Hand-over note after the visit to the line integrator

They sell packing lines to small food packers and want a robotic palletizing cell they can put into every line: a six-axis arm stacks cases, the finished load is stretch-wrapped, and empty pallets feed themselves in. They expect to sell 40 a year. The first ones go straight to paying customers, so there will be no trial plant.

What it has to do:
- The arm carries 50 kg at a tool flange to ISO 9409-1-100-6-M8, so that customers can fit other tools later.
- Cases are 300 x 325 x 145 mm, 6 kg, plain taped cartons, packed tight, 12 to a layer and up to 12 layers.
- Six cases a minute, without stopping the packing line while a load is wrapped.
- Wooden stringer pallets, 1219 x 1016 mm, 121 mm high, 20 kg. At least 15 empties per refill.

What it has to fit:
- Cases arrive 610 mm above the floor. Pallets leave at 457 mm.
- Floor space 8.5 x 8.5 m, everything included. The slab is existing concrete with cable ducts in it, and the cell may weigh 6 t.
- 460 V three-phase. Air at 5.5 bar, but most sites have little to spare.
- Guarding to ISO 10218-2 and ISO 13857. Dry indoor packing hall, two shifts.

Their sore point is service. One customer stood still for six weeks waiting for a sealed arm. Their own technicians must be able to replace any motor, gearbox or bearing with catalogue stock.

They need our build cost near US$160,000 a cell.

We would build it ourselves: we are a fabrication and machine shop with a jobbing foundry nearby. Our laser bed is 3 x 1.5 m, the press brake folds 2.5 m, and two fitters build each cell.

---

**One station or two**

The heaviest load is 144 cases of 6 kg on a 20 kg pallet: 884 kg, so I design for 9 kN. It is 121 + 12 x 145 = 1861 mm high and stands on rollers at 457, so its top is at 2318.

I can stack at one place and wrap at the next, or do both on one turntable. A second station adds a table about 2.3 m across to a line that is already 6.9 m long, and breaks the 8.5 m limit. It also buys a second drive. With one station, cases must wait while the film goes on. With half-overlapped film, 508 wide, I count about 16 turns; at 15 rpm that is 64 s. Changing pallets at 0.15 m/s takes about 20 s more. The infeed is 3344 long and holds eleven cases, or 110 s at six a minute. One station wins on floor and on cost.

The line runs straight: pallet dispenser at the rear, roller turntable in the middle, outfeed at the front. The arm stands to the left of the table and the film mast to the right.

**Reach sets the pedestal and makes the table work twice**

A finished arm from a robot maker would be quicker to design, but it is the sealed unit that the customers complain about. I build the arm from bought servomotors, cycloidal reducers and standard bearings in our own castings.

The upper arm is 870 long. The forearm is 1016 with a 170 offset, and the shoulder stands 150 out from the waist, which gives 2050 to the wrist centre. From wrist centre to suction face is 441. The wrist therefore works between 1164 (first layer) and 2759 (twelfth). I put the arm's foot at 1390, so the shoulder at 1955 lies midway, 791 above one limit and 804 below the other. At the worse one the arm reaches 150 + √(1900² − 804²) = 1871.

The far corner case lies 2136 from the waist. Moving the pedestal 265 closer would put its 400 mm column inside the table's 1130 radius. An arm 265 longer would take the reducers to the end of their rating. The table already turns for the film, so it also indexes by 110° for the far half of each layer. The farthest case is then at 1778, with 93 in hand. Held one case higher, to pass over its neighbours, it still has 150 + √(1900² − 949²) − 1778 = 18.

The pedestal is a 400 x 400 x 10 tube. J2's peak torque of 7840 N m on a section modulus of 1.95 million mm³ gives 4 MPa, so stiffness governs. I leave it empty: concrete would add about 460 kg and use up nearly half of the slab's margin.

**Torque along the arm**

I take the upper arm as 120 kg, elbow and forearm 80, wrist 25. These are estimates, to be weighed on the first arm.

- J2, arm level, 50 kg at the flange: 9.81 x (50 x 2.08 + 25 x 1.9 + 80 x 1.0 + 120 x 0.4) = 2740 N m, against 3136 rated. The 30 N m motor gives 4230 through 141:1, so the reducer sets the limit.
- J3: 9.81 x (50 x 1.2 + 25 x 1.03 + 80 x 0.15) = 960 N m, against 1176. The motor gives 12 x 127 = 1520.
- J1 carries no weight in torsion. With about 500 kg m² at full stretch, its 4900 N m peak reaches 175°/s in about 0.3 s. The motor gives 22 x 128 = 2810 against 1960 rated.
- J4, J5 and J6 are rated at 220, 210 and 140 N m. Their 4 N m motors give 286, 301 and 243 through 71, 75 and 61:1. With the tool plumb the load hangs under J5. Held sideways, 50 kg may lie just under 210 / 490 = 0.43 m from J5's axis, and 140 / 490 = 0.29 m from J6's. At 0.43 m with the arm level, J2 bears 2860 N m and J3 1090, which leaves only 9 and 8%.

The reducers' own main bearings carry the tilting loads; at J5 a ball bearing on the far side of the head shares them.

Wrist motors at the wrist would need fewer parts, but they would move 16 kg outward by 1.1 m and cost J2 about another 170 N m. I put them behind the elbow. The price is three concentric shafts, mitre gears and two toothed belts, and the controller must correct for one wrist axis turning another.

Base, turret and upper arm are cast iron. From the elbow outward the castings are aluminium A356, where weight costs torque. At 40 a year sand casting needs only patterns and core boxes, while dies would never pay. It asks for draft, cored rooms and machined seats. The motor covers are vacuum-formed ABS.

**Holding a carton**

A side clamp needs room beside each case, and these are packed tight. Ejectors would drain scarce air. I use a 4 kW side-channel blower and a foam pad of 450 x 192. A case covers 24 of its 32 mm openings: 19,300 mm² x 15 kPa = 290 N, against 59 N of weight. Ports of 6.5 throttle the eight left open. The vacuum level under a leaky carton has to be tested. The pad is also longer than a case: laid lengthwise at the infeed, one row of four openings would lie on the next waiting case. It would pull there with up to 48 N, enough to lift that case's edge. The arm therefore picks with the pad turned crosswise: its 192 then stays within the case's 300, and 24 openings still hold. The waiting case still leans on the one being lifted, so the gap between waiting cases has to be tested too.

**Table, film and empties**

The table rolls on eight castors rated at 600 kg each, round a central bearing that only centres it. A 95 N m gearmotor through 16 and 68 teeth gives 404 N m. I expect about half of that to go into rolling drag, so starting and indexing times need a test.

The film carriage weighs about 130 kg, or 1.3 kN. Its chain hoist is rated at 1.9 kN, and it slides on a 150 square tube, where its friction has to be tested. An air-turned jaw holds the film's start. A swinging wiper cuts the end with a hot wire and presses it to the load.

The dispenser raises all but the lowest pallet. Twenty fit under 2930, so it lifts 19 x 20 x 9.81 = 3.7 kN. Two 100 mm cylinders give 4.3 kN each at 5.5 bar. A rack on each side and a line shaft keep them level. The guide bushes have 1.5 of play, because the frame is a weldment.

**Sheet, tube and lines**

Frames are laser-cut, folded or sawn mild steel, welded, with no tooling to pay for. That is my main answer to the cost aim. The brake splits the mast's cladding: full height is 3155, so the lower shells are 2403. One design of bracket plate, made twice, carries the clamp's and the wiper's actuator.

Servo cables rise through the hollow waist and elbow. The 64 mm vacuum hose would fill the waist pipe's 68 bore, so it runs outside through three guide rings. A slip ring feeds the table. Floor cables and air lines drop into ducts.

**Assembly and service**

The table goes down first, then the mast, outfeed and dispenser are aligned to it. Next come the pedestal, and the arm from waist to wrist. Hose guides, blower and controller follow, then the fence posts, the infeed between them, the fence panels and the operator stand. The J1 gear goes on at the bench, because its sleeve has no backing once the reducer is in. Mast shells unscrew, and the carriage's split liners slide out with the carriage in place.

**Check against the brief**

- 50 kg at the flange: met on static torque with the estimated masses, 2740 of 3136 N m at J2 and 960 of 1176 at J3. Out to the sideways limits above it isn't shown until the arm is weighed; if that comes out heavier, the castings must be lightened.
- Twelve layers on the whole pallet: met for reach, 1778 of 1796 above the top layer and 1826 of 1892 at the infeed's pick point. The vacuum hose's slack at the top layer is to be tested.
- Six cases a minute, with no stop for wrapping: to be tested. The wait is about 85 of 110 s before the table's starts and stops. To catch up, the arm must average (1440 − 85) / 144 = 9.4 s a case, table turns included.
- 15 empties: met, 20.
- Floor: met, about 7.2 x 7.4 m, and still just inside 8.5 m each way with gates and cabinet doors open.
- Weight: met for the empty cell, at an estimated 5 t of 6. Two loads and 20 pallets add 2.2 t; the buyer must say whether the 6 t includes them, for then it is missed by 1.2 t, and the slab must be shown to bear 7.2 t.
- Slab: not shown. The anchors must miss its ducts and the cable drops must meet them, so each site's duct plan and concrete strength are needed first.
- Heights of 610 and 457, and the tool flange: met, with six M8 on a 100 circle round a 63 recess.
- 5.5 bar: met for the lifts, 8.6 kN against the stack's 3.7. 460 V: every drive, the blower and the controller must be ordered for it. Air use and life at two shifts are to be worked out, then tested.
- Catalogue stock: met for motors and bearings, missed for the J1 and J3 reducers. Their input sleeves are ordered with one end ground to fit a bearing, so the customer must keep a spare of each. Each centre gear must carry that bearing on a ground hub of its own, so that a stock sleeve fits; this takes a larger bearing and seat, which have still to be worked out. How technicians part the pressed and glued joints on site must be written down and tried.
- ISO 10218-2 and 13857: to be validated on the first cell, once the curtains' distances are worked out from the stopping times (ISO 13855).
- Cost: not costed. Quotes and the two fitters' hours must be summed against US$160,000 before release. The single station, sand castings and untooled steelwork serve it.

Weak spots still open: J1's hard stop bears the drive's peak torque but cannot absorb a run at full speed, so the controller's safe limits must brake first. With the masses above, J2 at full stretch swings about 400 kg m² at 175°/s, or 1.9 kJ, and its 15 mm buffers cannot absorb that either. J3 and the three wrist axes have no hard stops at all, so the same safe limits must hold these five too. I set them, in degrees from the pose drawn: J1 -90 to 45, J2 -25 to 105, J3 -120 to 20, J4 -60 to 60, J5 -80 to 55 and J6 -180 to 30. Every case on the pallet and at the infeed lies inside, and the limits go into each controller before its arm first runs. From full speed J1's peak torque stops it in 27°, with 70 left to the hard stop. J2, sinking at full stretch, has 7840 - 2740 = 5100 N m to brake with, and takes 21 of its 29. If either overruns, it needs damped stops. The outfeed curtain's lowest beam is 515 above the floor, so a trestle bars the way beneath.

The model that follows doesn't have the gear hubs yet. They hold up the release, and so do two trials on the first arm: braking at the safe limits from full speed with 50 kg, and whether the vacuum hose follows the quarter turn. With no trial plant, the other tests named here must be run in our shop before the first cell is delivered.

design.py (build123d, millimetres) builds the pieces and their assembly, and ends with product, the parts list, where each made piece names the folder of its shop programs. Its other words: bodies: what moves as one, the first standing still; joins: how the copies of a body hold; joints: a tree, each at 0 in the pose drawn; stops: copies that meet at the end of a range; couples: gears, screws, belts and cables; followers: pushed along until they touch; cables: drawn only; order: each copy with the way it comes from, and how far; show: about six seconds of the product at work; stands: false if it is held, hung or bolted down; mounted: what a wall, door or bench holds; prop: only held or worked on; pushed: stays until it is moved on; carries: the load of its use; yearly: how many are made in a year; spec: the ratings, loads, sizes and flows of such a product; drives: what moves each axis; tools: tool points with their payload; harnesses: wires and cables with their ends, holds and runs, cut to length. Part 1 of 8:

FILE: design.py
"""Robotic palletizing cell: a six-axis 50 kg arm with a vacuum gripper stacks cases on a roller turntable, where the load is stretch-wrapped."""

import math
from collections import namedtuple
from contextlib import contextmanager
from functools import cache

from build123d import *


# ---------------------------------------------------------------- Materials, finishes and standards
STEEL, SHEET, GEAR_STEEL, SHAFTING = "mild steel S235", "steel DC01", "alloy steel 42CrMo4", "hardened shaft steel"
STRONG_STEEL = "structural steel S355"
IRON, CAST_ALLOY, ALLOY, PLASTIC, ACETAL = "cast iron", "aluminium A356", "aluminium 6061-T6", "ABS", "acetal (POM)"
ARM_YELLOW, YELLOW, ORANGE, NAVY = "#f5dc00 paint", "#f2d100 paint", "#b8400c paint", "#1f2b4d paint"
BROWN, SLATE, CHARCOAL, BLACK, GREY, WHITE = "#5c524e paint", "#48464a paint", "#2b2b2e paint", "#141414 paint", "#b4b7ba paint", "#e2e4e8 paint"
HOSE_TAN, COVER_YELLOW = "#dcb98c plastic", "#f5dc00 plastic"
PITCH = {3: 0.5, 4: 0.7, 5: 0.8, 6: 1, 8: 1.25, 10: 1.5, 12: 1.75, 16: 2, 20: 2.5}
CLEAR = {3: 3.4, 4: 4.5, 5: 5.5, 6: 6.6, 8: 9, 10: 11, 12: 13.5, 16: 17.5, 20: 22}
WIDE = {4: 5.5, 5: 7, 6: 8.5, 8: 10.5, 10: 13, 12: 15, 16: 19, 20: 24}  # clearance in folded, welded and unmachined pieces
CAP_HEAD = {3: (5.5, 2.5), 4: (7, 3), 5: (8.5, 4), 6: (10, 5), 8: (13, 6), 10: (16, 8), 12: (18, 10), 16: (24, 14), 20: (30, 17)}  # across, key
LEAD_IN = 0.5
KEYS = {12: (4, 1.5), 19: (6, 2.5), 24: (8, 3), 25: (8, 3), 35: (10, 3), 40: (6, 2)}  # DIN 6885, by shaft: width, height above the shaft; the 40 mm tube has a drive pin
KEY_PLAY, KEYED_PLAY = 0.3, 0.02  # over the key, and in the bore
SHRINK_FIT = {12: 0.025, 25: 0.05, 40: 0.07, 70: 0.08, 100: 0.09}  # by shaft
PILOT_PLAY, LARGE_SEAT, LARGE_SEAT_PLAY = 0.04, 150, 0.12
RIVET_NUT = {5: (7, 10), 6: (9, 13), 10: (13, 19)}  # hole, length as set
CLINCH_NUT, GROMMET_WALL = (6.4, 8.7), 4  # hole, body
WASHERS = {6: (6.4, 12, 1.6), 8: (8.4, 16, 1.6)}
COLLAR = (40, 60, 15)
DRAFT = 1.5
LEAN = math.tan(math.radians(DRAFT))
BEND_RADIUS = 1.5  # inside, in thicknesses
X, Y, Z = Vector(1, 0, 0), Vector(0, 1, 0), Vector(0, 0, 1)
ON_BASE = (Align.CENTER, Align.CENTER, Align.MIN)

# ---------------------------------------------------------------- Places and patterns


def along(at, z, x=None):
    """The place at a point whose z axis points along z."""
    z = Vector(z).normalized()
    return Location(Plane(origin=at, z_dir=z, x_dir=x or (X if abs(z.X) < 1e-6 else Z.cross(z))))


def polar(radius, degrees):
    return radius * math.cos(math.radians(degrees)), radius * math.sin(math.radians(degrees))


def ring(place, circle, angles):
    """Places on a bolt circle: a count, evenly spaced from half a step, or a list of angles."""
    angles = [(k + 0.5) * 360 / angles for k in range(angles)] if isinstance(angles, int) else angles
    return [place * Pos(*polar(circle / 2, a)) for a in angles]


def grid(place, wide, high=0):
    """Places at the corners of a rectangle, or at the ends of a line."""
    return [place * Pos(x, y) for x in sorted({-wide / 2, wide / 2}) for y in sorted({-high / 2, high / 2})]


def many(items):
    return items if isinstance(items, list) else [items]


def lifted(places, by):
    return [p * Pos(0, 0, by) for p in many(places)]


def within(frames, places):
    return [f * p for f in many(frames) for p in many(places)]


def point(frame, *at):
    return [round(v, 4) for v in (frame * Pos(*(at or (0, 0, 0)))).position]


def way(frame, direction=Z):
    return [round(v, 7) for v in (frame * Pos(*direction)).position - frame.position]


def oblong(u0, u1, v0, v1, radius=0):
    return [(u0, v0, radius), (u1, v0, radius), (u1, v1, radius), (u0, v1, radius)]


def square(wide, high=None, radius=0):
    return oblong(-wide / 2, wide / 2, -(high or wide) / 2, (high or wide) / 2, radius)


# ---------------------------------------------------------------- Arm: axes and pose
ARM_AT = (-1465, -660, 1390)
SHOULDER_OUT, SHOULDER_UP, UPPER_ARM, ELBOW_UP, FOREARM, FLANGE_OUT = 150, 565, 870, 170, 1016, 175
HEADING, ARM_LEAN, FOREARM_DIP = 70, 1, 37
BASE_HEADING = 90
ELBOW_LIMITS = (-230, 80)

# ---------------------------------------------------------------- Arm: drives
Servo = namedtuple("Servo", "flange pilot circle screw shaft shaft_long body brake cap socket side")
LARGE_SERVO = Servo(174, 114.3, 200, 12, 35, 79, 150, 45, 45, 26, -1)
LONG_SERVO = LARGE_SERVO._replace(body=187)
MIDDLE_SERVO = Servo(130, 110, 145, 8, 24, 45, 135, 40, 42, 20, 1)
SMALL_SERVO = Servo(90, 80, 100, 6, 19, 55, 110, 35, 36, 20, 1)
SERVO_FLANGE, SERVO_PILOT, SOCKET_UP, ENCODER_SOCKET, SERVO_THREAD = 14, 3, 18, 10, {8: 15, 12: 24}
# Cycloidal reducers: the output face is z = 0 and the case's flange lies between front and back behind it. Bolt circles are (diameter, count or angles, thread).
Reducer = namedtuple("Reducer", "flange body carrier long front back case_bolts case_tapped out_bolts out_tapped sleeve bore sleeve_end shield", defaults=(0,))
J1_REDUCER = Reducer(368, 300, 250, 102, 60, 92, (334, (*range(35, 136, 20), *range(225, 326, 20)), 12), True, (205, 9, 16), True, 100, 84, 142, 0.8)
J2_REDUCER = Reducer(330, 284, 245, 120, 21, 49, (306, 12, 12), False, (196, 9, 16), True, 50, 35, 130)
J3_REDUCER = Reducer(250, 205, 170, 62, 24, 40, (228, range(34, 360, 36), 10), False, (136, 9, 12), True, 70, 60, 93)
J4_REDUCER = Reducer(140, 110, 92, 46, 14, 38, (125, 10, 6), False, (72, 8, 8), False, 50, 40, 46, 0.8)
J5_REDUCER = Reducer(140, 110, 92, 46, 14, 46, (125, range(-105, 106, 30), 6), True, (72, 6, 8), False, 24, 12, 44)
J6_REDUCER = Reducer(125, 98, 80, 44, 17, 30, (112, 8, 6), False, (44, 6, 8), True, 24, 12, 42)
BOLT_SINK, J5_DOWELS, DOWEL, DIAMOND_PLAY, DIAMOND_FIT = 10, (J5_REDUCER.case_bolts[0], (90, 270)), (8, 20), 0.06, 0.02
# O-rings (bore, cord) shut each grease room. Each reducer comes with one in its case, round the body or in the back of the flange, inside its bolts;
# a loose one lies round each motor's pilot, and in each output face that is open to the grease
CASE_SEALS = {J1_REDUCER: ("back", (305, 3)), J2_REDUCER: ("body", (279, 3)), J3_REDUCER: ("body", (200, 3)),
              J4_REDUCER: ("body", (107, 2)), J5_REDUCER: ("back", (103, 2)), J6_REDUCER: ("body", (95, 2))}
SMALL_O_RING, LARGE_O_RING = (83, 2), (116, 2)
OUTPUT_SEALS = {J1_REDUCER: LARGE_O_RING, J3_REDUCER: SMALL_O_RING, J4_REDUCER: SMALL_O_RING}
# The hollow reducers of J1 and J3 are ordered with the end of the sleeve ground to f6 (length, play): it slides into the bearing in the housing
JOURNALS = {J1_REDUCER: (15, 0.05), J3_REDUCER: (12, 0.04)}
SERVO_SEALS = {LARGE_SERVO: LARGE_O_RING, LONG_SERVO: LARGE_O_RING, MIDDLE_SERVO: LARGE_O_RING, SMALL_SERVO: SMALL_O_RING}
SQUEEZE, GROOVE_WIDE = 0.2, 1.4  # in cords
TOOLING_HOLE = 8  # holds a casting on the machine's table
BEARINGS = {"6001": (12, 28, 8), "6208": (40, 80, 18), "6305": (25, 62, 17), "6813": (65, 85, 10), "6814": (70, 90, 10), "6820": (100, 125, 13)}
NEEDLE, LARGE_NEEDLE, STEADY_BUSH, BEARING_FIT = (12.04, 16, 10), (25.04, 32, 12), (12.1, 14.94, 20), 0.01
NEEDLE_IN = {"J4": 22, "J5": 20}  # from the tube's rear end: each needle bearing sits beyond the length that the shrunk gear squeezes
HUB_WALL, HUB_SCREW, HUB_SCREW_IN, GREASE_PLUG = 6.5, (4, 6), 4.5, (8, 8)
Stage = namedtuple("Stage", "module pinion wheel wide")
J1_STAGE, J3_STAGE = Stage(2, 30, 110, 20), Stage(2, 22, 76, 15)
WRIST_STAGES = {"J6": Stage(1.5, 48, 36, 12), "J5": Stage(1.5, 43, 41, 12), "J4": Stage(1.5, 38, 46, 12)}  # stepped, so that each pinion passes the wheels behind it
J1_OFFSET, J3_OFFSET, WRIST_OFFSET = (s.module * (s.pinion + s.wheel) / 2 for s in (J1_STAGE, J3_STAGE, WRIST_STAGES["J4"]))
BACKLASH = 0.1
RATIO = {"J1": 34.86, "J2": 141, "J3": 36.75, "J4": 59, "J5": 79, "J6": 81}  # of the reducers alone
WAIST_PIPE, ELBOW_PIPE, PIPE_FIT = (75, 3.5), (55, 3.5), 0.06
WAIST_TRACK, ELBOW_TRACK, SEAL_TRACK = 72, 52, 16  # the lip seals run on hardened and ground tracks
SEAL_LEAD_IN, SHAFT_LEAD_IN = (0.6, 1.8), (0.3, 1.2)  # deep, long

# ---------------------------------------------------------------- Base and turret, from the middle of the foot; x forward, y left
FOOT_LONG, FOOT_WIDE, FOOT_THICK, FOOT_BOLTS = 550, 535, 32, 460
BASE_TOP, BASE_CEILING, BASE_BACK = 185, 152, -232
BASE_ROWS = [(20, -215, 215, -215, 215, 150), (150, -198, 198, -198, 198, 180), (BASE_TOP, -196, 180, -180, 180, 170)]  # the top runs out behind, round the stop pin
BASE_ROOM = [(0, -1), (186, -1), (170, BASE_CEILING - 3, 25), (0, BASE_CEILING - 3)]
J1_PLACE = along((0, 0, BASE_TOP - 5), -Z)
BOX_PLACE = along((BASE_BACK, 0, 92), -X, Y)
BOX_WIDE, BOX_HIGH, BOX_DEEP = 200, 110, 170  # connector box
BOX_SCREWS = grid(BOX_PLACE, 150, 60)
SKIRT_D, SKIRT_LOW, CAP_TOP, PAD_TOP, PAD_SIDE, J1_BOLT_GRIP = 404, 235, 335, 384, 182, 30
J1_GEAR_LOW, PINION_ROOM = 286, 74  # the pinion's room is cored, and ends above the sealing face
DRUM_D, DRUM_HALF = 350, 55
J1_MOTOR = along((-J1_OFFSET, 0, PAD_TOP), -Z, -Y)
J2_PLACE = along((SHOULDER_OUT, DRUM_HALF + J2_REDUCER.back, SHOULDER_UP), Y)
J2_MOTOR = along((SHOULDER_OUT, -DRUM_HALF, SHOULDER_UP), Y, -X)
COVER_WALL, COVER_EDGE, COVER_LIP = 3.1, 12, 2.5
Cover = namedtuple("Cover", "axis rows slopes", defaults=((),))  # its mouth and roof; a point and the outward normal of each slanted face
SHOULDER_COVER = Cover("Y", [(-DRUM_HALF, -250, 272, 342, 684, 30), (-340, -225, 257, 362, 669, 30)], [((-240, -175, 0), (-1, -1.8, 0)), ((0, -165, 350), (0, -1, -1.5))])
WAIST_COVER = Cover("Y", [(1 - DRUM_HALF, -248, -30, 300, 660, 30), (PAD_SIDE / 2 - 1 + COVER_WALL, -240, -38, 308, 640, 30)])
WAIST_COVER_LOW, SPOT_FACE = CAP_TOP + 17, 0.4
SHOULDER_COVER_SCREWS = ring(along(J2_MOTOR.position, -Y), 290, [-20, 20, 70, 110])
WAIST_COVER_SCREWS = grid(along((-J1_OFFSET, PAD_SIDE / 2 - 1, PAD_TOP - 12), Y), 80)
GUARD_FROM, GUARD_TO, GUARD_OUT, GUARD_TOP, GUARD_THICK = -30, 185, 320, 660, 5
# J2's stop stands with its foot on a machined pad of the turret, where two spring dowels take its thrust; the cable guard is screwed to the foot's ledge
STOP_PAD, STOP_FOOT, STOP_FOOT_END, STOP_WEB, STOP_DOWEL = CAP_TOP - 4, 12, 135, 40, (16, 40)
STOP_FOOT_SCREWS = [Pos(x, y, STOP_PAD) for x, y in ((-20, 124), (25, 124), (55, 118), (85, 104))]
STOP_DOWELS = ring(Pos(0, 0, STOP_PAD), 336, (45, 85))
GUARD_LOW, GUARD_IN = STOP_PAD + STOP_FOOT, 186
GUARD_SCREWS = grid(Pos(90, 240, GUARD_LOW), 50)
CLAMP_SCREWS = grid(Pos(), 0, 38)
TURRET_PLUGS = [Pos(48, -92, CAP_TOP + 6), Pos(-62, 105, CAP_TOP + 4), *grid(along((SHOULDER_OUT, -DRUM_HALF, SHOULDER_UP), -Y), 216)]  # grease inlet and outlet of J1 and of J2
# J1's stop: a block under the turret's skirt, with a urethane buffer at each end, meets a dog on a ring, which floats on the base just far enough for the
# full 360 degrees. It bears the drive's peak torque; from full speed the controller's safe axis limits brake the turret before it
STOP_THICK, STOP_PIN, STOP_PIN_AT, STOP_PIN_SUNK, STOP_BLOCK = 15, 20, Pos(-167, 0, BASE_TOP), 28, 30
STOP_R, STOP_OUT, STOP_BLOCK_HALF, STOP_DOG_HALF, WAIST_BUFFER = 204, 222, 24, 10, (30, 20)
STOP_FLOAT = STOP_BLOCK_HALF + STOP_DOG_HALF + 2
WAIST_BUFFER_SEATS = [Rot(0, 0, side * STOP_BLOCK_HALF) * along((STOP_R, -side * WAIST_BUFFER[1], SKIRT_LOW - STOP_BLOCK / 2 - 2), Y * side) for side in (1, -1)]
STOP_BLOCK_SCREWS, STOP_SCREW_SINK = ring(along((0, 0, SKIRT_LOW), -Z), SKIRT_D - 16, [5 * (k - 2.5) for k in range(6)]), 6
# J2's stops: the upper arm's front and back meet a urethane buffer each
SHOULDER_LIMITS, BUFFER, BUFFER_Y = (-90, 135), (40, 15), 160
BUFFER_SEATS = [Pos(SHOULDER_OUT, 0, SHOULDER_UP) * Rot(0, limit, 0) * Pos(x, BUFFER_Y, z) * Rot(0, lean, 0) * Pos(0, 0, -BUFFER[1])
                for limit, (x, z, lean) in zip(SHOULDER_LIMITS, ((-123.2, 183, 99), (128.1, 150, -98)))]
WAIST_HOLD, GUARD_HOLD = Pos(0, -86, CAP_TOP) * Rot(0, 0, -90), Pos(5, 215, GUARD_LOW + GUARD_THICK) * Rot(0, 0, 70)  # cable clamps

# ---------------------------------------------------------------- Upper arm, from the shoulder's axis; z along it
ARM_ROWS = [(40, -135, 135, 112, 210, 30), (190, -122, 122, 108, 214, 30), (340, -100, 100, 114, 226, 28), (500, -88, 88, 128, 242, 26), (660, -84, 84, 150, 260, 26), (830, -92, 92, 178, 270, 26)]
ARM_WALL = 11
LOWER_BOSS, UPPER_BOSS = (324, 100, 220, 240, 132), (256, 165, 275, 176, 192)  # diameter, inner face, outer face, mouth, floor
CAP_THICK, CAP_LAP, CABLE_HOLE = 3, 20, 118
SHOULDER_HOLD = along((0, LOWER_BOSS[4], 62), Y, Z)  # cable clamp

# ---------------------------------------------------------------- Elbow and forearm, from the elbow's axis; x along the forearm
ELBOW_D, ELBOW_BACK, ELBOW_FACE, NOSE = 264, 66, 128, 105
NOSE_ROWS = [(0, -188, 112, -130, 260, 18), (35, -183, 110, -120, 259, 30), (75, -140, 100, -50, 258, 55), (NOSE, -88, 88, 76, 257, 80)]
NOSE_ROOM, SIDE_ROOM = [(-1, -168, 46, -108, 52, 20), (40, -150, 46, -70, 50, 20)], [(-1, -174, -122, 60, 244, 12), (42, -160, -122, 60, 240, 12)]
OIL_ROOM = [(22, -84, 76, 60, 246, 28), (77, -84, 76, 60, 238, 40)]
ELBOW_HOLD = along((42, -20, 0), -X, -Y)  # cable clamp
J3_PLACE = along((0, ELBOW_FACE + J3_REDUCER.back, 0), Y)
J3_MOTOR_ANGLE, J3_PAD, J3_GEAR_LOW = 160, 53, 88
J3_MOTOR = along((0, J3_PAD, 0), Y) * Pos(*polar(J3_OFFSET, J3_MOTOR_ANGLE)) * Rot(0, 0, -90)
ELBOW_COVER = Cover("X", [(0, -186, 111, -128, 259, 18), (-215, -175, 101, -109, 248, 18)], [((-170, 0, -113), (-4.3, 0, -1))])
ELBOW_EARS = [(64, 270), (-140, 270), (-197, 190), (-197, -60)]
ELBOW_PLUGS = [*(Rot(0, a, 0) * Pos(0, J3_GEAR_LOW + 7, ELBOW_D / 2) for a in (142, 70)), *(along((0, y, 120), -X) for y in (-66, 62))]  # grease inlet and outlet of J3 and of the wrist's spur gears
MAST_SOCKET, MAST_BORE, MAST_SUNK = Pos(30, -104, 260), 24.5, 40  # takes the rod of the hose guide
ROLL_AXIS = along((0, 0, ELBOW_UP), X, Y)
WRIST_MOTOR_FACE, GEAR_FLOOR, GEAR_ROOM = 2, 14, 75
WRIST_DRIVES = {"J6": (270, 180, 16), "J5": (150, 180, 32), "J4": (30, -90, 48)}  # the motor's angle round the shafts, its turn, the start of its gears
WRIST_SHAFTS = {"J6": ((12,), 6, 844), "J5": ((25, 5), 32, 821), "J4": ((40, 6), 48, 784)}  # section, from, to
GEAR_SEATS = {"J6": 11.95, "J5": 24.6, "J4": 39.6}  # ground
FOREARM_END, FOREARM_FLANGE, FOREARM_BOLTS = 745, 18, (150, 8, 10)
J4_PLACE = ROLL_AXIS * along((0, 0, FOREARM_END - 3), -Z)

# ---------------------------------------------------------------- Wrist, from its centre; x forward
FORK_BACK, FORK_CROTCH, FORK_HALF = FOREARM_END - 3 + J4_REDUCER.back - FOREARM, -124, 52
LEFT_CHEEK, RIGHT_CHEEK = (50, 72), (-75, -88)  # inner face, outer face
CROSS_BACK = 165
HEAD_D, HEAD_LEFT, HEAD_RIGHT, HEAD_FRONT = 112, 46, -32, 125
J5_PLACE = along((0, HEAD_RIGHT + 3, 0), Y)
TOOL_AXIS = along((0, 0, 0), X, Y)
J6_PLACE = TOOL_AXIS * Pos(0, 0, HEAD_FRONT + J6_REDUCER.back)
CARTRIDGE_D, CARTRIDGE_LONG, CARTRIDGE_FLANGE, CARTRIDGE_RIM, CARTRIDGE_BOLTS = 65, 36, 88, 8, (77, [0, 110, 250])
CARTRIDGES = [along((-CROSS_BACK, RIGHT_CHEEK[1], 0), -Y), along((-CROSS_BACK, LEFT_CHEEK[1], 0), Y), along((0, LEFT_CHEEK[1], 0), Y)]
BELT_COVERS = [along((-CROSS_BACK / 2, RIGHT_CHEEK[1], 0), -Y), along((-CROSS_BACK / 2, LEFT_CHEEK[1], 0), Y)]
BELT_COVER_WIDE, BELT_COVER_HIGH, BELT_COVER_WALL, BELT_COVER_SCREWS = 100, 26, 4, 50
TENSIONER_D, CROSS_PIN, CROSS_PIN_IN, MITRE_BOSS = 30.7, (3, 20), 4, (20, 7)  # the tensioner is a pulley of 20 teeth inside the belt
J5_SEAL, THRUST_RINGS = (12, 22, 7), {"Rear": (54, 109, 2), "Front": (54, 61.8, 2)}  # the rings hold the J5 shaft's bearing between reducer and fork
# Grease inlet and outlet of the mitre gears and the J4 reducer, of the J5 reducer, and of the head and the J6 reducer
FORK_PLUGS = [along((-CROSS_BACK, -10 * side, FORK_HALF * side), Z * side) for side in (1, -1)]
CHEEK_PLUGS, HEAD_PLUGS = ring(along((0, RIGHT_CHEEK[1], 0), -Y), 76, (70, 290)), [along((-HEAD_D / 2, 0, 0), -X), Pos(66, 0, 40)]
MITRE_MODULE, LARGE_MITRE, SMALL_MITRE = 2, (28, 9, 40, 44), (18, 7, 22, 28)  # teeth, face, hub, from the apex to the hub's back
PULLEY_D, BELT_WIDE, STUB = 49.8, 15, 12  # 32 teeth of 5M, on shafts of 12
BELT_THICK = 2.2
STUB_KEY, STUB_KEYS = 20, {"J5": -34, "J6": 126}  # the input shafts slide into their reducers, with a DIN 6885 key: its length, and its middle on each
STUB_END_PLAY, PIN_PLAY = 0.1, 0.03
TENSIONER_PUSH = 7  # the tensioner bows the belt out by this much, and its eccentric of 2 sets the tension from there
TENSIONER = Pos(0, (PULLEY_D - TENSIONER_D) / 2 + TENSIONER_PUSH)  # under a belt cover
FLANGE_D, FLANGE_THICK, FLANGE_CIRCLE, FLANGE_PILOT, FLANGE_RECESS = 125, 26, 100, 63, 14.5  # ISO 9409-1-100-6-M8: 6.5 of the recess stay free over its screws

# ---------------------------------------------------------------- Gripper, from the tool flange; z away from it
ADAPTER_SIDE, ADAPTER_THICK, ADAPTER_BORE, POST_SIDE, POST_LONG, POST_GRID = 170, 12, 20, 25, 190, 135
PLENUM_LONG, PLENUM_WIDE, PLENUM_HIGH, PLENUM_ROOF, PLENUM_RIM = 450, 220, 40, 10, 16
VALVE_PLATE, PAD_THICK, INLET_AT, INLET_LONG, HOSE_D, RELEASE_AT = 4, 20, -175, 110, 64, 125
PLENUM_AT = ADAPTER_THICK + POST_LONG
VALVE_SCREWS = [Pos(x, s * (PLENUM_WIDE - PLENUM_RIM) / 2) for x in (-200, 0, 200) for s in (1, -1)]
SUCTION_HOLES = [Pos(50 * (i - 3.5), 45 * (k - 1.5)) for i in range(8) for k in range(4)]
INLET_SCREWS = (80, [60, 180, 300])

# ---------------------------------------------------------------- Cell, from the floor under the turntable's centre
FOOT_PLATE, FOOT_SIDE, TAB_SIDE, ANCHOR_OFF = 10, 160, 70, 60
PEDESTAL_PLATE, PEDESTAL_TUBE, PEDESTAL_FOOT, PEDESTAL_TOP = 25, (400, 400, 10), (560, 900), (570, 580)
PEDESTAL_ANCHORS = [Pos(x, y) for x in (-235, 235) for y in (-400, -260, 260, 400)]
VACUUM_UNITS = {"Vacuum filter": (-385, 1570), "Reversing valve": (-380, 1270), "Air lock-out valve": (-240, 1300), "Pilot valve": (-290, 1300)}  # x and z on their bracket
ROD_D, GUIDE_OUT = 25, 58
STAND_AT, STAND_SIDE, STAND_HIGH, STAND_TUBE = (-1620, -1545), 770, 730, (50, 50, 3)
BLOWER_SCREWS = grid(Pos(120, 0, STAND_HIGH + 6), 200, 480)

# ---------------------------------------------------------------- Pallet conveyors
CONVEYING, ROLLER_D, AXLE_HEX = 457, 63.5, 17.5
ROLLER_Z = CONVEYING - ROLLER_D / 2
RAIL_LEFT, RAIL_RIGHT, RAIL_LOW, RAIL_HIGH, RAIL_FLANGE, RAIL_THICK, RAIL_SCREW = -760, 720, 325, 490, 60, 5, 38
RAIL_SPAN, GUARD_EDGE, BEAM = RAIL_RIGHT - RAIL_LEFT, -642, (50, 100, 5)
SPROCKET_D, CHAIN_HIGH, CHAIN_WIDE, CHAIN_PLANES = 86, 18, 20, (-685, -725)  # 16 teeth, at the root
CHAIN_PITCH, TAKE_UP = 19.05, 10  # each geared motor sits in slots
DRIVE_Z, DRIVE_PLATE, DRIVE_OFF, SPROCKET_OUT, GEARMOTOR_BOLTS = ROLLER_Z - 7 * CHAIN_PITCH, 8, 110, 35, (150, 4)
PALLET_LONG, PALLET_WIDE, PALLET_BOARD, PALLET_STRINGER, LINE_X = 1219, 1016, 16, 89, -20
Zone = namedtuple("Zone", "rollers start end beams sensors idle", defaults=(0,))  # the first roller is driven, from the first beam
OUTFEED = Zone([-3074 + 152.4 * k for k in range(13)], -3290, -1130, (-3074 - DRIVE_OFF, -2040, -1400), (-1626, -1931, -2998))  # the first two sensors mute the light curtain, and the middle trestle bars the way under it
SUPPLY = Zone([1245 + 152.4 * k for k in range(16)], 1200, 3576, (1245 + DRIVE_OFF, 3531 - DRIVE_OFF), (1320, 2377), 2)  # its last two rollers idle, so that no chain runs near the loading side
TABLE = Zone([133.35 * (5.5 - k) for k in range(12)], -775, 775, (133.35 * 5.5 - DRIVE_OFF, DRIVE_OFF - 133.35 * 5.5), (-PALLET_WIDE / 2,))  # its sensor stops the pallet on centre
END_STOP_TOP, END_STOP_TABS, END_TAB_SCREWS = 530, [along((x, OUTFEED.start, 420), -Y) for x in (RAIL_LEFT - 32, RAIL_RIGHT + 32)], grid(Pos(), 0, 56)
END_STOP_SCREWS = within(END_STOP_TABS, END_TAB_SCREWS)
CASE, CASE_PATTERN = (300, 325, 145), (4, 3, 2)
SENSOR_REACH, SENSOR_Z = 200, 345  # the pallet sensors look up between the rollers, at the pallet's right bottom board
GAP_EYE_X, GAP_EYE_Z, GAP_EYE_DIP, GAP_EYE_LENS = 840, 740, 7, 45  # a beam crosses the gap at each end of the table
REFLECTOR_D, REFLECTOR_THICK, REFLECTOR_BOSS, REFLECTOR_SKEW, REFLECTOR_Z = 82, 6, 29, 25, 540
LEG_X, LEG_TUBE, LEG_LIFT, LEG_TAB, LEVELLER_OUT = (RAIL_LEFT - 10, RAIL_RIGHT + 10), (50, 50, 4), 30, 20, 55
DRIVE_GUARD_LOW, DRIVE_GUARD_HALF = 210, 83
ROLLER_GAP, COMB_LAP, PAN_LOW, PAN_EDGE = 4, 12, RAIL_LOW + 1, GUARD_EDGE - 1  # guard and pan shut the outfeed's chains in, and close round each roller
OUTFEED_GUARD = (OUTFEED.start + 3, OUTFEED.end - 90)

# ---------------------------------------------------------------- Turntable
TABLE_R, DECK_THICK, SKIRT_HIGH = 1130, 5, 150
END_ROLLERS = {"Long": (850, 1300), "Middle": (955, 1090), "Short": (1060, 670)}  # y, span
TRANSFER_XS, TRANSFER_Y, TRANSFER_SPAN, LUG_THICK, SHELF_THICK = {"left": -640, "right": 440}, -1165, 240, 6, FOOT_PLATE
OUTRIGGER_X, BEARER_Y, TIE_LONG = 180, 920, 2 * TABLE.beams[0] - BEAM[0]  # the frame under the end rollers
TABLE_HUB, TABLE_SPIGOT, SPROCKET_BOLTS = 190, 140, (165, 6)
TABLE_INDEX = -110  # for the far half of each layer the table turns by this much, which brings it within the arm's reach and keeps the film off the stack
HOME_AT = (1030, 60)
TABLE_BASE, TRACK_D, TRACK_LOW, WHEEL_D, WHEEL_CIRCLE, WHEEL_COUNT = FOOT_PLATE, 1440, 210, 160, 1300, 8
TABLE_SPROCKET, TABLE_DRIVE_X, TABLE_CHAIN_Z, KING_BEARING = 400, 1250, 105, 150
KING_FLOAT = 3  # the wheels alone carry the table: its bearing and slip ring find their height above the post's shoulder and top
CASTORS = [Rot(0, 0, (k + 0.5) * 360 / WHEEL_COUNT) * Pos(WHEEL_CIRCLE / 2, 0, TABLE_BASE) for k in range(WHEEL_COUNT)]
DECK_TOP = RAIL_HIGH + DECK_THICK
# The film clamp is sunk in the deck, and nothing on the table stands within 50 of the pallet's top: the film runs over it and catches the pallet.
# The table turns anticlockwise, the film comes in over the anvil, and the jaw closes over its upper edge
CLAMP_PIVOT, CLAMP_JAW, JAW_EDGES, CLAMP_WELL = along((1015, -50, DECK_TOP - 25), -X, Y), 690, (35, 55), (155, 160)
ANVIL, ANVIL_Y = (40, 150, 15), 310
DEFLECTOR_X, DEFLECTOR_WIDE, DEFLECTOR_FROM, DEFLECTOR_TO = 967, 106, -325, 165
DEFLECTOR_HIGH, DEFLECTOR_RAMP, DEFLECTOR_THICK = 28, 65, 3
GROMMET_HOLE = 68
ACTUATOR_HIGH, ACTUATOR_SCREWS, ACTUATOR_TABLE = 105, 124, 64

# ---------------------------------------------------------------- Wrapper
MAST_LEFT, MAST_RIGHT, MAST_FRONT, MAST_BACK, MAST_BASE, MAST_SEAM, MAST_TOP, MAST_SLOT = 1510, 2220, 50, 560, PEDESTAL_PLATE, 2430, 3180, 130
COLUMN_AT, COLUMN, SLEEVE, SLEEVE_LOW, SLEEVE_LONG, CARRIAGE_TRAVEL = (1960, 280), (150, 150, 6), (180, 180, 5), 315, 400, 2000
SHELL_POST, SHELL_POST_OFF, SHELL_SCREWS, CAP_LIFT = (30, 30, 3), 100, {"Lower": (75, 825, 1550, 2380), "Upper": (2480, 3130)}, 20
HOIST_X, HOIST_Y, HOIST_LOW, HOIST_HIGH = 1770, 226, 200, 200 + 145 * CHAIN_PITCH
DOG = (16, 30, 32)  # the same dog stops the film carriage and takes the operator door's cam
MAST_MIDDLE, BACK_HALVES = (MAST_BASE + MAST_TOP) / 2, [Pos(), Pos(MAST_LEFT + MAST_RIGHT, 0, MAST_BASE + MAST_TOP) * Rot(0, 180, 0)]
HATCH_PLACE, HATCH, HATCH_LAP = along((1900, MAST_BACK + 2, 300), Y), (400, 340), 25
MAST_HOLE, LINER_LONG, LINER_PLAY, LINER_ROOM = along((1620, MAST_BACK + 2, 75), Y), 50, 1.5, 0.6
CARRIAGE_FLOOR, CARRIAGE_ROOF, CARRIAGE_PLATE, FILM_AT, STRETCH_AT, STRETCH_R = 385, 995, 10, (1605, -250), (1965, -240), 165
FILM_ROLL, SPINDLE_D = (76, 245, 508), 25
CORE_SEAT, BRAKE_WASHER = (92, 13), (26, 90, 3)  # the core alone stands on its lower plug, and the roll's weight brakes it
# The film goes behind the entry idler, round the front of the slow roller, behind the middle idler, round the front of the fast
# roller, and behind the tension roller and the last idler to the load: it lies on half of each stretch roller
SLOW_AT, FAST_AT, TENSION_AT = (1895, -200), (2035, -200), (2060, -70)
FILM_ROLLERS = {"Slow stretch roller": [SLOW_AT], "Fast stretch roller": [FAST_AT], "Guide roller": [TENSION_AT, (1812, -122), (1965, -110), (1495, -58)]}
PILLAR, GUARD_SWING = 30, 60
PILLARS = {"catch": (1800, -216), "hinge": (STRETCH_AT[0] + STRETCH_R - PILLAR / 2, -135), "rear": (1890, -85)}
CARRIAGE_TOP, CORE_PLACE = CARRIAGE_ROOF + CARRIAGE_PLATE, Pos(*FILM_AT, CARRIAGE_FLOOR + BRAKE_WASHER[2] + CORE_SEAT[1])
FILM_MOTOR, CARRIAGE_BOX, HEIGHT_EYE = along((1965, -313.5, CARRIAGE_TOP), -Z), Pos(1790, -58, CARRIAGE_TOP), Pos(1540, -58, CARRIAGE_TOP)
WIPER_AT, WIPER_PARKED, WIPER_SWING, WIPER_POST, WIPER_ARM, WIPER_ARM_LOW = (1400, 330), 122, 70, 1210, 560, 1325
WIPER_SEAT, WIPER_SHAFT, WIPER_BEARINGS, PILLOW_HIGH, PILLOW_BOLTS, WIPER_BRACKET = 790, 30, (975, 1180), 43, 121, 12  # UCP206 pillow blocks
PADDLE_OUT, SHIELD_EDGE, SHIELD_LOW = 215, 215, DECK_TOP + 10
CUTTER_LONG, CUTTER_OUT = 540, 15  # a hot wire cuts the film: blunt, and heated only for the second of the cut

# ---------------------------------------------------------------- Pallet dispenser, from the pallet's centre line
MAGAZINE_FRONT, MAGAZINE_BACK, MAGAZINE_HALF, MAGAZINE_LOW, MAGAZINE_WAIST, MAGAZINE_TOP = 2352, 3513, 622, 800, 1920, 2930
HOOD_HALF, WALL_HALF, PANEL_HALF, PANEL_SCREW, WALL_THICK, LEG = 973, 780, 660, 645, 3, (80, 80, 4)
LOWER_SCREWS, UPPER_SCREWS = (940, 1357, 1774), (2020, 2425, 2830)
WAITING_Y, LIFT_X, LIFT_AT, LIFT_RAISED, LIFT_STROKE, FINGER_STROKE, BEAM_LONG = 2885, 880, 585, 85, 250, 100, 870
TINE_Y, TINE_WIDE, FORK_LOW, FORK_THICK = 245, 110, LIFT_AT + 38, 15
FORK_CLEAR = 12  # from the forks to the liners' lower edge, with the lifts at the top of their stroke
LINER_LOW = FORK_LOW + FORK_THICK + LIFT_STROKE - LIFT_RAISED + FORK_CLEAR
# The lifts' guides take a weldment's scatter: the bushes have 1.5 of play, one bar of each pair floats in slots, and a second base plate, under the hood's top, is set at assembly
GUIDE_BAR, GUIDE_BAR_Y, GUIDE_TUBE, GUIDE_TUBE_LONG, GUIDE_BUSH, HOSE_NOTCH = 40, 375, (70, 5), 290, (41.5, 59.5, 40), 148
BAR_FLOAT, SEAT_FLOAT = 3, 4
# A rack under each lift beam turns a pinion, and a line shaft under the conveyor keeps both in step
RACK_D, RACK_Y, RACK_LONG, RACK_PINION, RACK_BOX, LINE_SHAFT_Y, LINE_SHAFT_Z = 32, 215, 485, 50, 70, 177, 285
SKIRT_CLEAR, SKIRT_SCREWS, SKIRT_GAP, SILL_SCREW_Z, SILL_SCREW_PITCH = RAIL_LOW + RAIL_HIGH - MAGAZINE_LOW, (115, 700), 6, 847, 405

# ---------------------------------------------------------------- Case infeed
INFEED_END, INFEED_Y, INFEED_SPAN, INFEED_LOW, INFEED_HIGH, INFEED_TOP = -1250, 1165, 390, 440, 620, 610
CASE_ROLLER, CASE_PITCH, CASE_ROLLERS, CASE_HEX, BELT_WHEEL, FLAT_BELT = 48, 76, 22, 11, 80, 3
INFEED_LONG = CASE_PITCH * CASE_ROLLERS  # each of two sections
LANE, LANE_LONG, LANE_FLARE, LANE_SET = CASE[1] + 8, 480, 300, 12  # the guides centre each case at the pick point, and are set in slots
CASE_GUIDE, GUIDE_TAB = (5, 40), (30, 80, 4)
BELT_Z, BELT_IN, HEAD_OUT = INFEED_TOP - CASE_ROLLER - FLAT_BELT - BELT_WHEEL / 2, CASE_PITCH / 2, 110

# ---------------------------------------------------------------- Fence and operator stand
FENCE_HIGH, FENCE_POST, FRAME_TUBE, PANEL_LOW, PANEL_TOP, PIN_OUT, WIRE, MESH = 2400, (70, 70, 3), (25, 25, 2), 140, 2385, 57, 2, (40, 100)
FINE_MESH = (20, 100)
PANELS = {"Narrow": 290, "Short": 840, "Middle": 990, "Long": 1190, "Wide": 1360}  # from post to post
FENCE_RUNS = [((-990, -2020), [("Short", 180), ("Long", 180), ("Wide", 90), ("Wide", 90)]),
              ((-3030, 1480), [("Long", 90), ("Middle", 90), ("Long", 0), ("Middle", 0)]),
              ((930, -1925), [("Short", 19), ("Long", 62), ("Narrow", 62), ("Long", 98), ("Short", 98), ("Long", 178)])]
POST_SCREWS, UNIT_SCREWS = (1400, 2250, 400), 80
CURTAIN_OUT, CURTAIN_LOW, CURTAIN_TOP = 90, 80, 2295
LOWEST_BEAM, CURTAIN_FIELD = RAIL_HIGH + 25, 1650  # the outfeed curtain looks over the rails and the chain guard
TOWER_D, TOWER_POLE, TOWER_LAMP = 50, 715, 48
DESK_AT, DESK_WIDE, DESK_DEEP, DESK_LOW, DESK_TOP, DOOR_SWING = (-2550, -2840), 570, 210, 735, 1370, 110
DESK_FLANGE = (210, 190)
SCREEN_AT, SCREEN, BUTTON_Z, BUTTON_PITCH, BUTTON_HOLE = (-15, 1115), (445, 330), 840, 100, 30.5
CABINET_AT, CABINET = (-2180, 3930), (1570, 300, 2100)
GLAND_PLATE, GLAND_LONG, GLAND_PITCH, GLANDS_A_ROW, POWER_ROWS, SIGNAL_ROWS = 200, 25, 58, 24, (-80,), (25, 85)  # the cabinet's hollow plinth stands over the ducts
ISLAND_PLACE, VALVE_STATIONS, VALVE_PITCH = along((CABINET[0] / 2, 0, 320), X, -Z), 8, 26

# ---------------------------------------------------------------- Connector box, from the middle of the base's foot
TRAY_LOW, TRAY_TOP, TRAY_END, TRAY_THICK = 37, 167, BASE_BACK - BOX_DEEP, 3
PANEL_UNITS = {name: along((TRAY_END, y, (TRAY_LOW + TRAY_TOP) / 2), -X, -Y) for name, y in (("battery", -74), ("RM1", -24), ("RM2", 24), ("RP1", 72))}
TRAY_FLANGE, BOX_GASKET, BOX_GAP = 28, 5, 2 * WASHERS[6][2]  # the cover is drawn down on washers, which squeezes its sponge lining on both flanges and on the tray's edges
TRAY_COVER_SCREWS = [Pos(x, y, TRAY_TOP) for x in (TRAY_END + 17, BASE_BACK + 14) for y in (-75, 75)]
BOARD_PLACE, BOARD_SIZE, BOARD_THICK, BOARD_SPACER = Pos(TRAY_END + 68, 0, TRAY_LOW + TRAY_THICK + 6) * Rot(0, 0, 90), (170, 56), 1.6, 6
BOARD_HOLES = [Pos(x, y) for x in (-80, -14, 80) for y in (-23, 23)]
ENCODER_PLUGS = {"J1": ("J2", -48), "J2": ("J3", -30), "J3": ("J4", 2), "J4": ("J5", 18), "J5": ("J6", 34), "J6": ("J7", 50)}  # on the board: reference, x
Clamp = namedtuple("Clamp", "bore high")
ARM_CLAMP, SHOULDER_CLAMP = Clamp(20, 48), Clamp(20, 28)
EYE_CLIPS = [along((x, OUTFEED.start - RAIL_THICK, 345), -Y, Z) for x in range(-545, 520, 265)]
BRIDGE_HIGH = 9
# ---------------------------------------------------------------- Features
# A machined feature: its place lies in its mouth, with z out of the metal. "inner" is what is already open; a recess has it as its second side.
Cut = namedtuple("Cut", "kind place d depth inner", defaults=(0, 0))


def faced(place, d, inner=0):
    return [Cut("face", place, d, 0, inner)]


def skimmed(place, long, wide):
    return [Cut("skim", place, long, 0, wide)]


def seat(places, d, depth, inner=0):
    return [Cut("seat", p, d + LARGE_SEAT_PLAY * (d > LARGE_SEAT), depth, inner) for p in many(places)]


def pocket(places, d, depth, inner=0):
    return [Cut("pocket", p, d, depth, inner) for p in many(places)]


def recess(places, long, wide, depth):
    return [Cut("recess", p, long, depth, wide) for p in many(places)]


def keyseat(place, long, wide, depth):
    return [Cut("keyseat", place, long, depth, wide)]


def holes(places, d, depth):
    return [Cut("hole", p, d, depth) for p in many(places)]


def reamed(places, d, depth):
    return [Cut("ream", p, d, depth) for p in many(places)]


def tapped(places, d, depth):
    return [Cut("tap", p, d, depth) for p in many(places)]


def tapped_through(places, d, wall):
    return [Cut("tap through", p, d, wall) for p in many(places)]


def nut_holes(places, d, wall):
    return holes(places, RIVET_NUT[d][0], wall)


RECESS_CORNER = 10.5
TAP_RUN_OUT = 2.5  # pitches of drilled hole under a blind thread


def outline(corners):
    """A sketch through corners (u, v) or (u, v, radius)."""
    with BuildSketch() as sketch:
        area = sum(a[0] * b[1] - a[1] * b[0] for a, b in zip(corners, corners[1:] + corners[:1]))
        Polygon(*[c[:2] for c in (corners if area > 0 else corners[::-1])], align=None)
        for u, v, radius in (c for c in corners if len(c) > 2 and c[2]):
            fillet(sketch.vertices().sort_by_distance((u, v, 0))[0], radius)
    return sketch.sketch


def turned(profile, place=Location()):
    """The solid of revolution of corners (radius, z) about the z axis of a place."""
    with BuildPart() as part:
        revolve(place * (Plane.XZ * outline(profile)), Axis(place))
    part.part.profile = profile
    return part.part

def steps(*stages, bore=0, edge=LEAD_IN):
    """The profile of a turned piece from its stages (diameter, from z, to z), with a lead-in at both ends."""
    skin = [p for d, z0, z1 in stages for p in ((d / 2, z0), (d / 2, z1))]
    (r0, z0), (r1, z1), r = skin[0], skin[-1], bore / 2
    if not edge:
        return [*skin, (r, z1), (r, z0)]
    inside = [(r + edge, z1), (r, z1 - edge), (r, z0 + edge), (r + edge, z0)] if bore else [(0, z1), (0, z0)]
    return [(r0 - edge, z0), (r0, z0 + edge), *skin[1:-1], (r1, z1 - edge), (r1 - edge, z1), *inside]


def slot(place, travel, wide, depth):
    """A slot along the x axis of a place in its mouth."""
    with BuildPart() as room:
        with BuildSketch(Plane(place)):
            SlotCenterToCenter(travel, wide)
        extrude(amount=-depth)
    return room.part


@cache
def cutter(kind, d, depth, inner):
    r = d / 2
    if kind == "recess":
        return prism(square(d, inner, RECESS_CORNER), "Z", -depth, 0)
    if kind == "keyseat":
        return slot(Rot(0, 0, 90), d - inner, inner, depth)
    if kind == "seat":
        return turned([(0, 0), (r + LEAD_IN, 0), (r, -LEAD_IN), (r, -depth), (0, -depth)])
    if kind in ("tap", "ream"):
        core, drilled = ((d - PITCH[d]) / 2, depth + TAP_RUN_OUT * PITCH[d]) if kind == "tap" else (r - 0.22, depth)
        return turned([(0, 0), (r, 0), (r, -depth), *[(core, -depth)] * (kind == "tap"), (core, -drilled), (0, -drilled - 0.6 * core)])
    return turned(steps((d, -depth, 0), edge=0))


def machined(blank, cuts):
    """The blank with its seats, pockets, holes and threads."""
    with BuildPart() as part:
        add(blank)
        if tools := [c.place * cutter(c.kind, *c[2:]) for c in cuts if c.depth]:
            add(tools, mode=Mode.SUBTRACT)
    part.part.blank, part.part.cuts = blank, cuts
    return part.part


def across(axis, at):
    """The plane square to an axis; its coordinates are (y, z), (x, z) or (x, y)."""
    return {"X": Plane.YZ.offset(at), "Y": Plane.XZ.offset(-at), "Z": Plane.XY.offset(at)}[axis]


def prism(shape, axis, start, end):
    """Corners or a sketch, extruded along an axis."""
    with BuildPart() as part:
        extrude(across(axis, start) * (outline(shape) if isinstance(shape, list) else shape), end - start, dir={"X": X, "Y": Y, "Z": Z}[axis])
    return part.part


def lofted(axis, rows, ruled=True, parted=None):
    """A body through rows (place on the axis, u0, u1, v0, v1, corner radius). Parted at "u" = 0 or "v" = 0, its sides lean in from there by the draft."""
    def section(u0, u1, v0, v1, r):
        if parted == "u":
            return [(u0, v0 - u0 * LEAN, r), (0, v0), (u1, v0 + u1 * LEAN, r), (u1, v1 - u1 * LEAN, r), (0, v1), (u0, v1 + u0 * LEAN, r)]
        if parted == "v":
            return [(u0 - v0 * LEAN, v0, r), (u1 + v0 * LEAN, v0, r), (u1, 0), (u1 - v1 * LEAN, v1, r), (u0 + v1 * LEAN, v1, r), (u0, 0)]
        return oblong(u0, u1, v0, v1, r)

    with BuildPart() as part:
        loft([(across(axis, at) * outline(section(*sizes))).face() for at, *sizes in rows], ruled=ruled)
    return part.part


def inset(rows, wall):
    return [(at, u0 + wall, u1 - wall, v0 + wall, v1 - wall, max(r - wall, 3)) for at, u0, u1, v0, v1, r in rows]


def plate(shape, axis, start, end, cuts=()):
    return machined(prism(shape, axis, start, end), list(cuts))


def folded(line, thick, axis, start, end, cuts=()):
    """Sheet folded along an axis. line: the corners of one face, (u, v) or (u, v, inside radius); the metal lies to its left."""
    spots = [Vector(*p[:2]) for p in line]
    normals = [Z.cross(b - a).normalized() for a, b in zip(spots, spots[1:])]
    near, far = [], []
    for corner, spot, before, after in zip(line, spots, normals[:1] + normals, normals + normals[-1:]):
        inside, turn = corner[2] if len(corner) > 2 else BEND_RADIUS * thick, before.cross(after).Z
        radii = (0, 0) if abs(turn) < 1e-6 else (inside + thick, inside) if turn > 0 else (inside, inside + thick)
        other = spot + (before + after) * (thick / (1 + before.dot(after)))
        near.append((spot.X, spot.Y, radii[0]))
        far.append((other.X, other.Y, radii[1]))
    return plate(near + far[::-1], axis, start, end, cuts)


def sawn(section, length, cuts=()):
    """A length of stock along z: (diameter,), (diameter, wall) or (wide, high, wall), where a wall of 0 is solid."""
    with BuildPart() as part:
        with BuildSketch():
            if len(section) < 3:
                Circle(section[0] / 2)
                if len(section) == 2:
                    Circle(section[0] / 2 - section[1], mode=Mode.SUBTRACT)
            elif wall := section[2]:
                RectangleRounded(*section[:2], 1.5 * wall)
                RectangleRounded(section[0] - 2 * wall, section[1] - 2 * wall, wall / 2, mode=Mode.SUBTRACT)
            else:
                Rectangle(*section[:2])
        extrude(amount=length)
    part.part.stock = section, length
    return machined(part.part, list(cuts))


def threads(cuts):
    """The tapped holes of a bought unit."""
    return [{"male": False, "d": c.d, "pitch": PITCH[c.d], "from": point(c.place), "to": point(c.place, 0, 0, -c.depth)} for c in cuts if c.kind.startswith("tap")]


# ---------------------------------------------------------------- Standard parts


@cache
def make_cap_screw(d, length):
    head, key = CAP_HEAD[d]
    with BuildPart() as screw:
        add(turned(steps((d, -length, 0), (head, 0, d), edge=0)))
        with BuildSketch(Plane.XY.offset(d)):
            RegularPolygon(key / 2, 6, major_radius=False)
        extrude(amount=-0.55 * d, mode=Mode.SUBTRACT)
    return screw.part


@cache
def make_ring(bore, outside, width):
    return turned(steps((outside, 0, width), bore=bore, edge=0))


@cache
def make_set_screw(d, length):
    with BuildPart() as screw:
        add(turned(steps((d, -length, 0), edge=0)))
        with BuildSketch():
            RegularPolygon(d / 4, 6, major_radius=False)
        extrude(amount=-d / 2, mode=Mode.SUBTRACT)
    return screw.part


@cache
def make_diamond_pin():
    """Its head bears along x only, and so takes up the error in its distance from the round dowel"""
    d, length = DOWEL
    with BuildPart() as pin:
        with BuildSketch():
            Circle((d - DIAMOND_PLAY) / 2)
            add(outline([(0.6 * d, 0), (0, 0.4 * d), (-0.6 * d, 0), (0, -0.4 * d)]), mode=Mode.INTERSECT)
        extrude(amount=length / 2)
        with Locations((0, 0, length / 2)):
            Cylinder((d + DIAMOND_FIT) / 2, length / 2, align=ON_BASE)
    return pin.part


@cache
def make_spring_pin(d, length):
    """A heavy slotted pin, ISO 8752: it gives, and so takes up the error in the distance between two holes"""
    with BuildPart() as pin:
        add(turned(steps((d, 0, length), bore=0.625 * d, edge=1)))
        add(block(-1, 1, 0, d, 0, length), mode=Mode.SUBTRACT)
    return pin.part


def rivet_nut_thread(d):
    return tapped_through(Pos(0, 0, 1.2 * d - RIVET_NUT[d][1]), d, 1.2 * d)


@cache
def make_rivet_nut(d):  # the bulge that setting raises behind the wall is left off
    hole, length = RIVET_NUT[d]
    return machined(turned(steps((hole, -length, 0), edge=0)), holes(Pos(), CLEAR[d], length - 1.2 * d) + rivet_nut_thread(d))


@cache
def make_clinch_nut():
    hole, body = CLINCH_NUT
    return turned(steps((hole, -0.9, 0), (body, 0, 2), bore=5, edge=0))


@cache
def make_grommet(hole, wall):
    lip = hole + GROMMET_WALL
    return turned(steps((lip, -wall - 2, -wall), (hole, -wall, 0), (lip, 0, 2), bore=hole - 2 * GROMMET_WALL, edge=0))


@cache
def make_cable_grommet():  # its ribs are left off
    return turned(steps((GROMMET_HOLE, -8, 0), (GROMMET_HOLE + GROMMET_WALL, 0, 2), bore=GROMMET_HOLE - 2 * GROMMET_WALL, edge=0))


@cache
def make_o_ring(bore, cord):
    with BuildPart() as seal:
        Torus((bore + cord) / 2, cord / 2)
    return seal.part


def face_seal(size, face):
    """The place of an O-ring in a face whose z points out of the metal."""
    return face * Pos(0, 0, (SQUEEZE - 0.5) * size[1])


def groove(size, place, radial=False):
    bore, cord = size
    middle, half = (bore + cord) / 2, GROOVE_WIDE * cord / 2
    return turned(oblong(bore / 2, bore / 2 + cord, -half, half) if radial else oblong(middle - half, middle + half, -cord / 2, cord / 2), place)


def shaft_key(shaft, start, end, play=0):
    """A parallel key on the +x side of a shaft or, with play, its keyway."""
    wide, high = KEYS[shaft]
    return prism(oblong(0, shaft / 2 + high + play, -wide / 2, wide / 2), "Z", start, end)


@cache
def make_bearing_ring(size, outer):
    bore, outside, width = BEARINGS[size]
    race = bore + 0.32 * (outside - bore)
    return make_ring(race + 0.06, outside, width) if outer else make_ring(bore, race, width)


@cache
def make_loop(first, second, apart, thick, wide):
    """A belt or chain round two wheels of these diameters, the second along x."""
    with BuildPart() as loop:
        with BuildSketch():
            for grow, mode in ((thick, Mode.ADD), (0, Mode.SUBTRACT)):
                a, b = first / 2 + grow, second / 2 + grow
                c, s = polar(1, math.degrees(math.acos((a - b) / apart)))
                with BuildLine():
                    ThreePointArc((a * c, a * s), (-a, 0), (a * c, -a * s))
                    Line((a * c, -a * s), (apart + b * c, -b * s))
                    ThreePointArc((apart + b * c, -b * s), (apart + b, 0), (apart + b * c, b * s))
                    Line((apart + b * c, b * s), (a * c, a * s))
                make_face(mode=mode)
        extrude(amount=wide / 2, both=True)
    return loop.part


# ---------------------------------------------------------------- Servomotors and reducers


def flipped(places):
    return [p * Rot(180, 0, 0) for p in many(places)]


def power_socket(s):
    """The mouth of a servo's power and brake socket."""
    return along((0, s.side * 0.38 * s.flange, -s.body - s.brake - SOCKET_UP), X)


def encoder_socket(s):
    return along((s.flange / 4 + ENCODER_SOCKET, 0, -s.body - s.brake - SOCKET_UP), X)


@cache
def make_servo_stator(s):
    half, corner = s.flange / 2, 0.31 * s.flange
    with BuildPart() as stator:
        add(prism(square(s.flange, radius=11), "Z", -SERVO_FLANGE, 0))
        with BuildSketch() as stack:
            Rectangle(2 * half, 2 * half)
            chamfer(stack.vertices(), corner)
        extrude(amount=-s.body)
        Cylinder((s.pilot - PILOT_PLAY) / 2, SERVO_PILOT, align=ON_BASE)
        add(turned(steps((s.shaft + 0.06, -s.body, 10 - s.body), (0.56 * s.flange + 1, 10 - s.body, -20), (s.shaft + 0.06, -20, SERVO_PILOT), edge=0)), mode=Mode.SUBTRACT)
        add(groove(SERVO_SEALS[s], face_seal(SERVO_SEALS[s], Pos())), mode=Mode.SUBTRACT)
        add([servo_brake(s), servo_encoder(s)])
    return machined(stator.part, holes(ring(Pos(), s.circle, 4), CLEAR[s.screw], SERVO_FLANGE))


@cache
def make_servo_rotor(s):
    with BuildPart() as rotor:
        add(turned(steps((s.shaft, 6 - s.body - s.brake, 10.1 - s.body), (0.56 * s.flange, 10.1 - s.body, -20.1), (s.shaft, -20.1, s.shaft_long))))
        add(shaft_key(s.shaft, SERVO_PILOT + 3, s.shaft_long - 2))
    return rotor.part


def servo_brake(s):
    end, socket = -s.body - s.brake, power_socket(s)
    with BuildPart() as brake:
        with BuildSketch(Plane.XY.offset(-s.body)) as case:
            Rectangle(s.flange, s.flange)
            chamfer(case.vertices(), 0.31 * s.flange)
        extrude(amount=-s.brake)
        add(turned(steps((s.shaft + 1, end + 5, -s.body), edge=0)), mode=Mode.SUBTRACT)
        add(prism(oblong(-28, -12, socket.position.Y - 8, socket.position.Y + 8), "Z", end - SOCKET_UP, end))
        add(turned(steps((s.socket, -30, 0), edge=0), socket))
    return brake.part
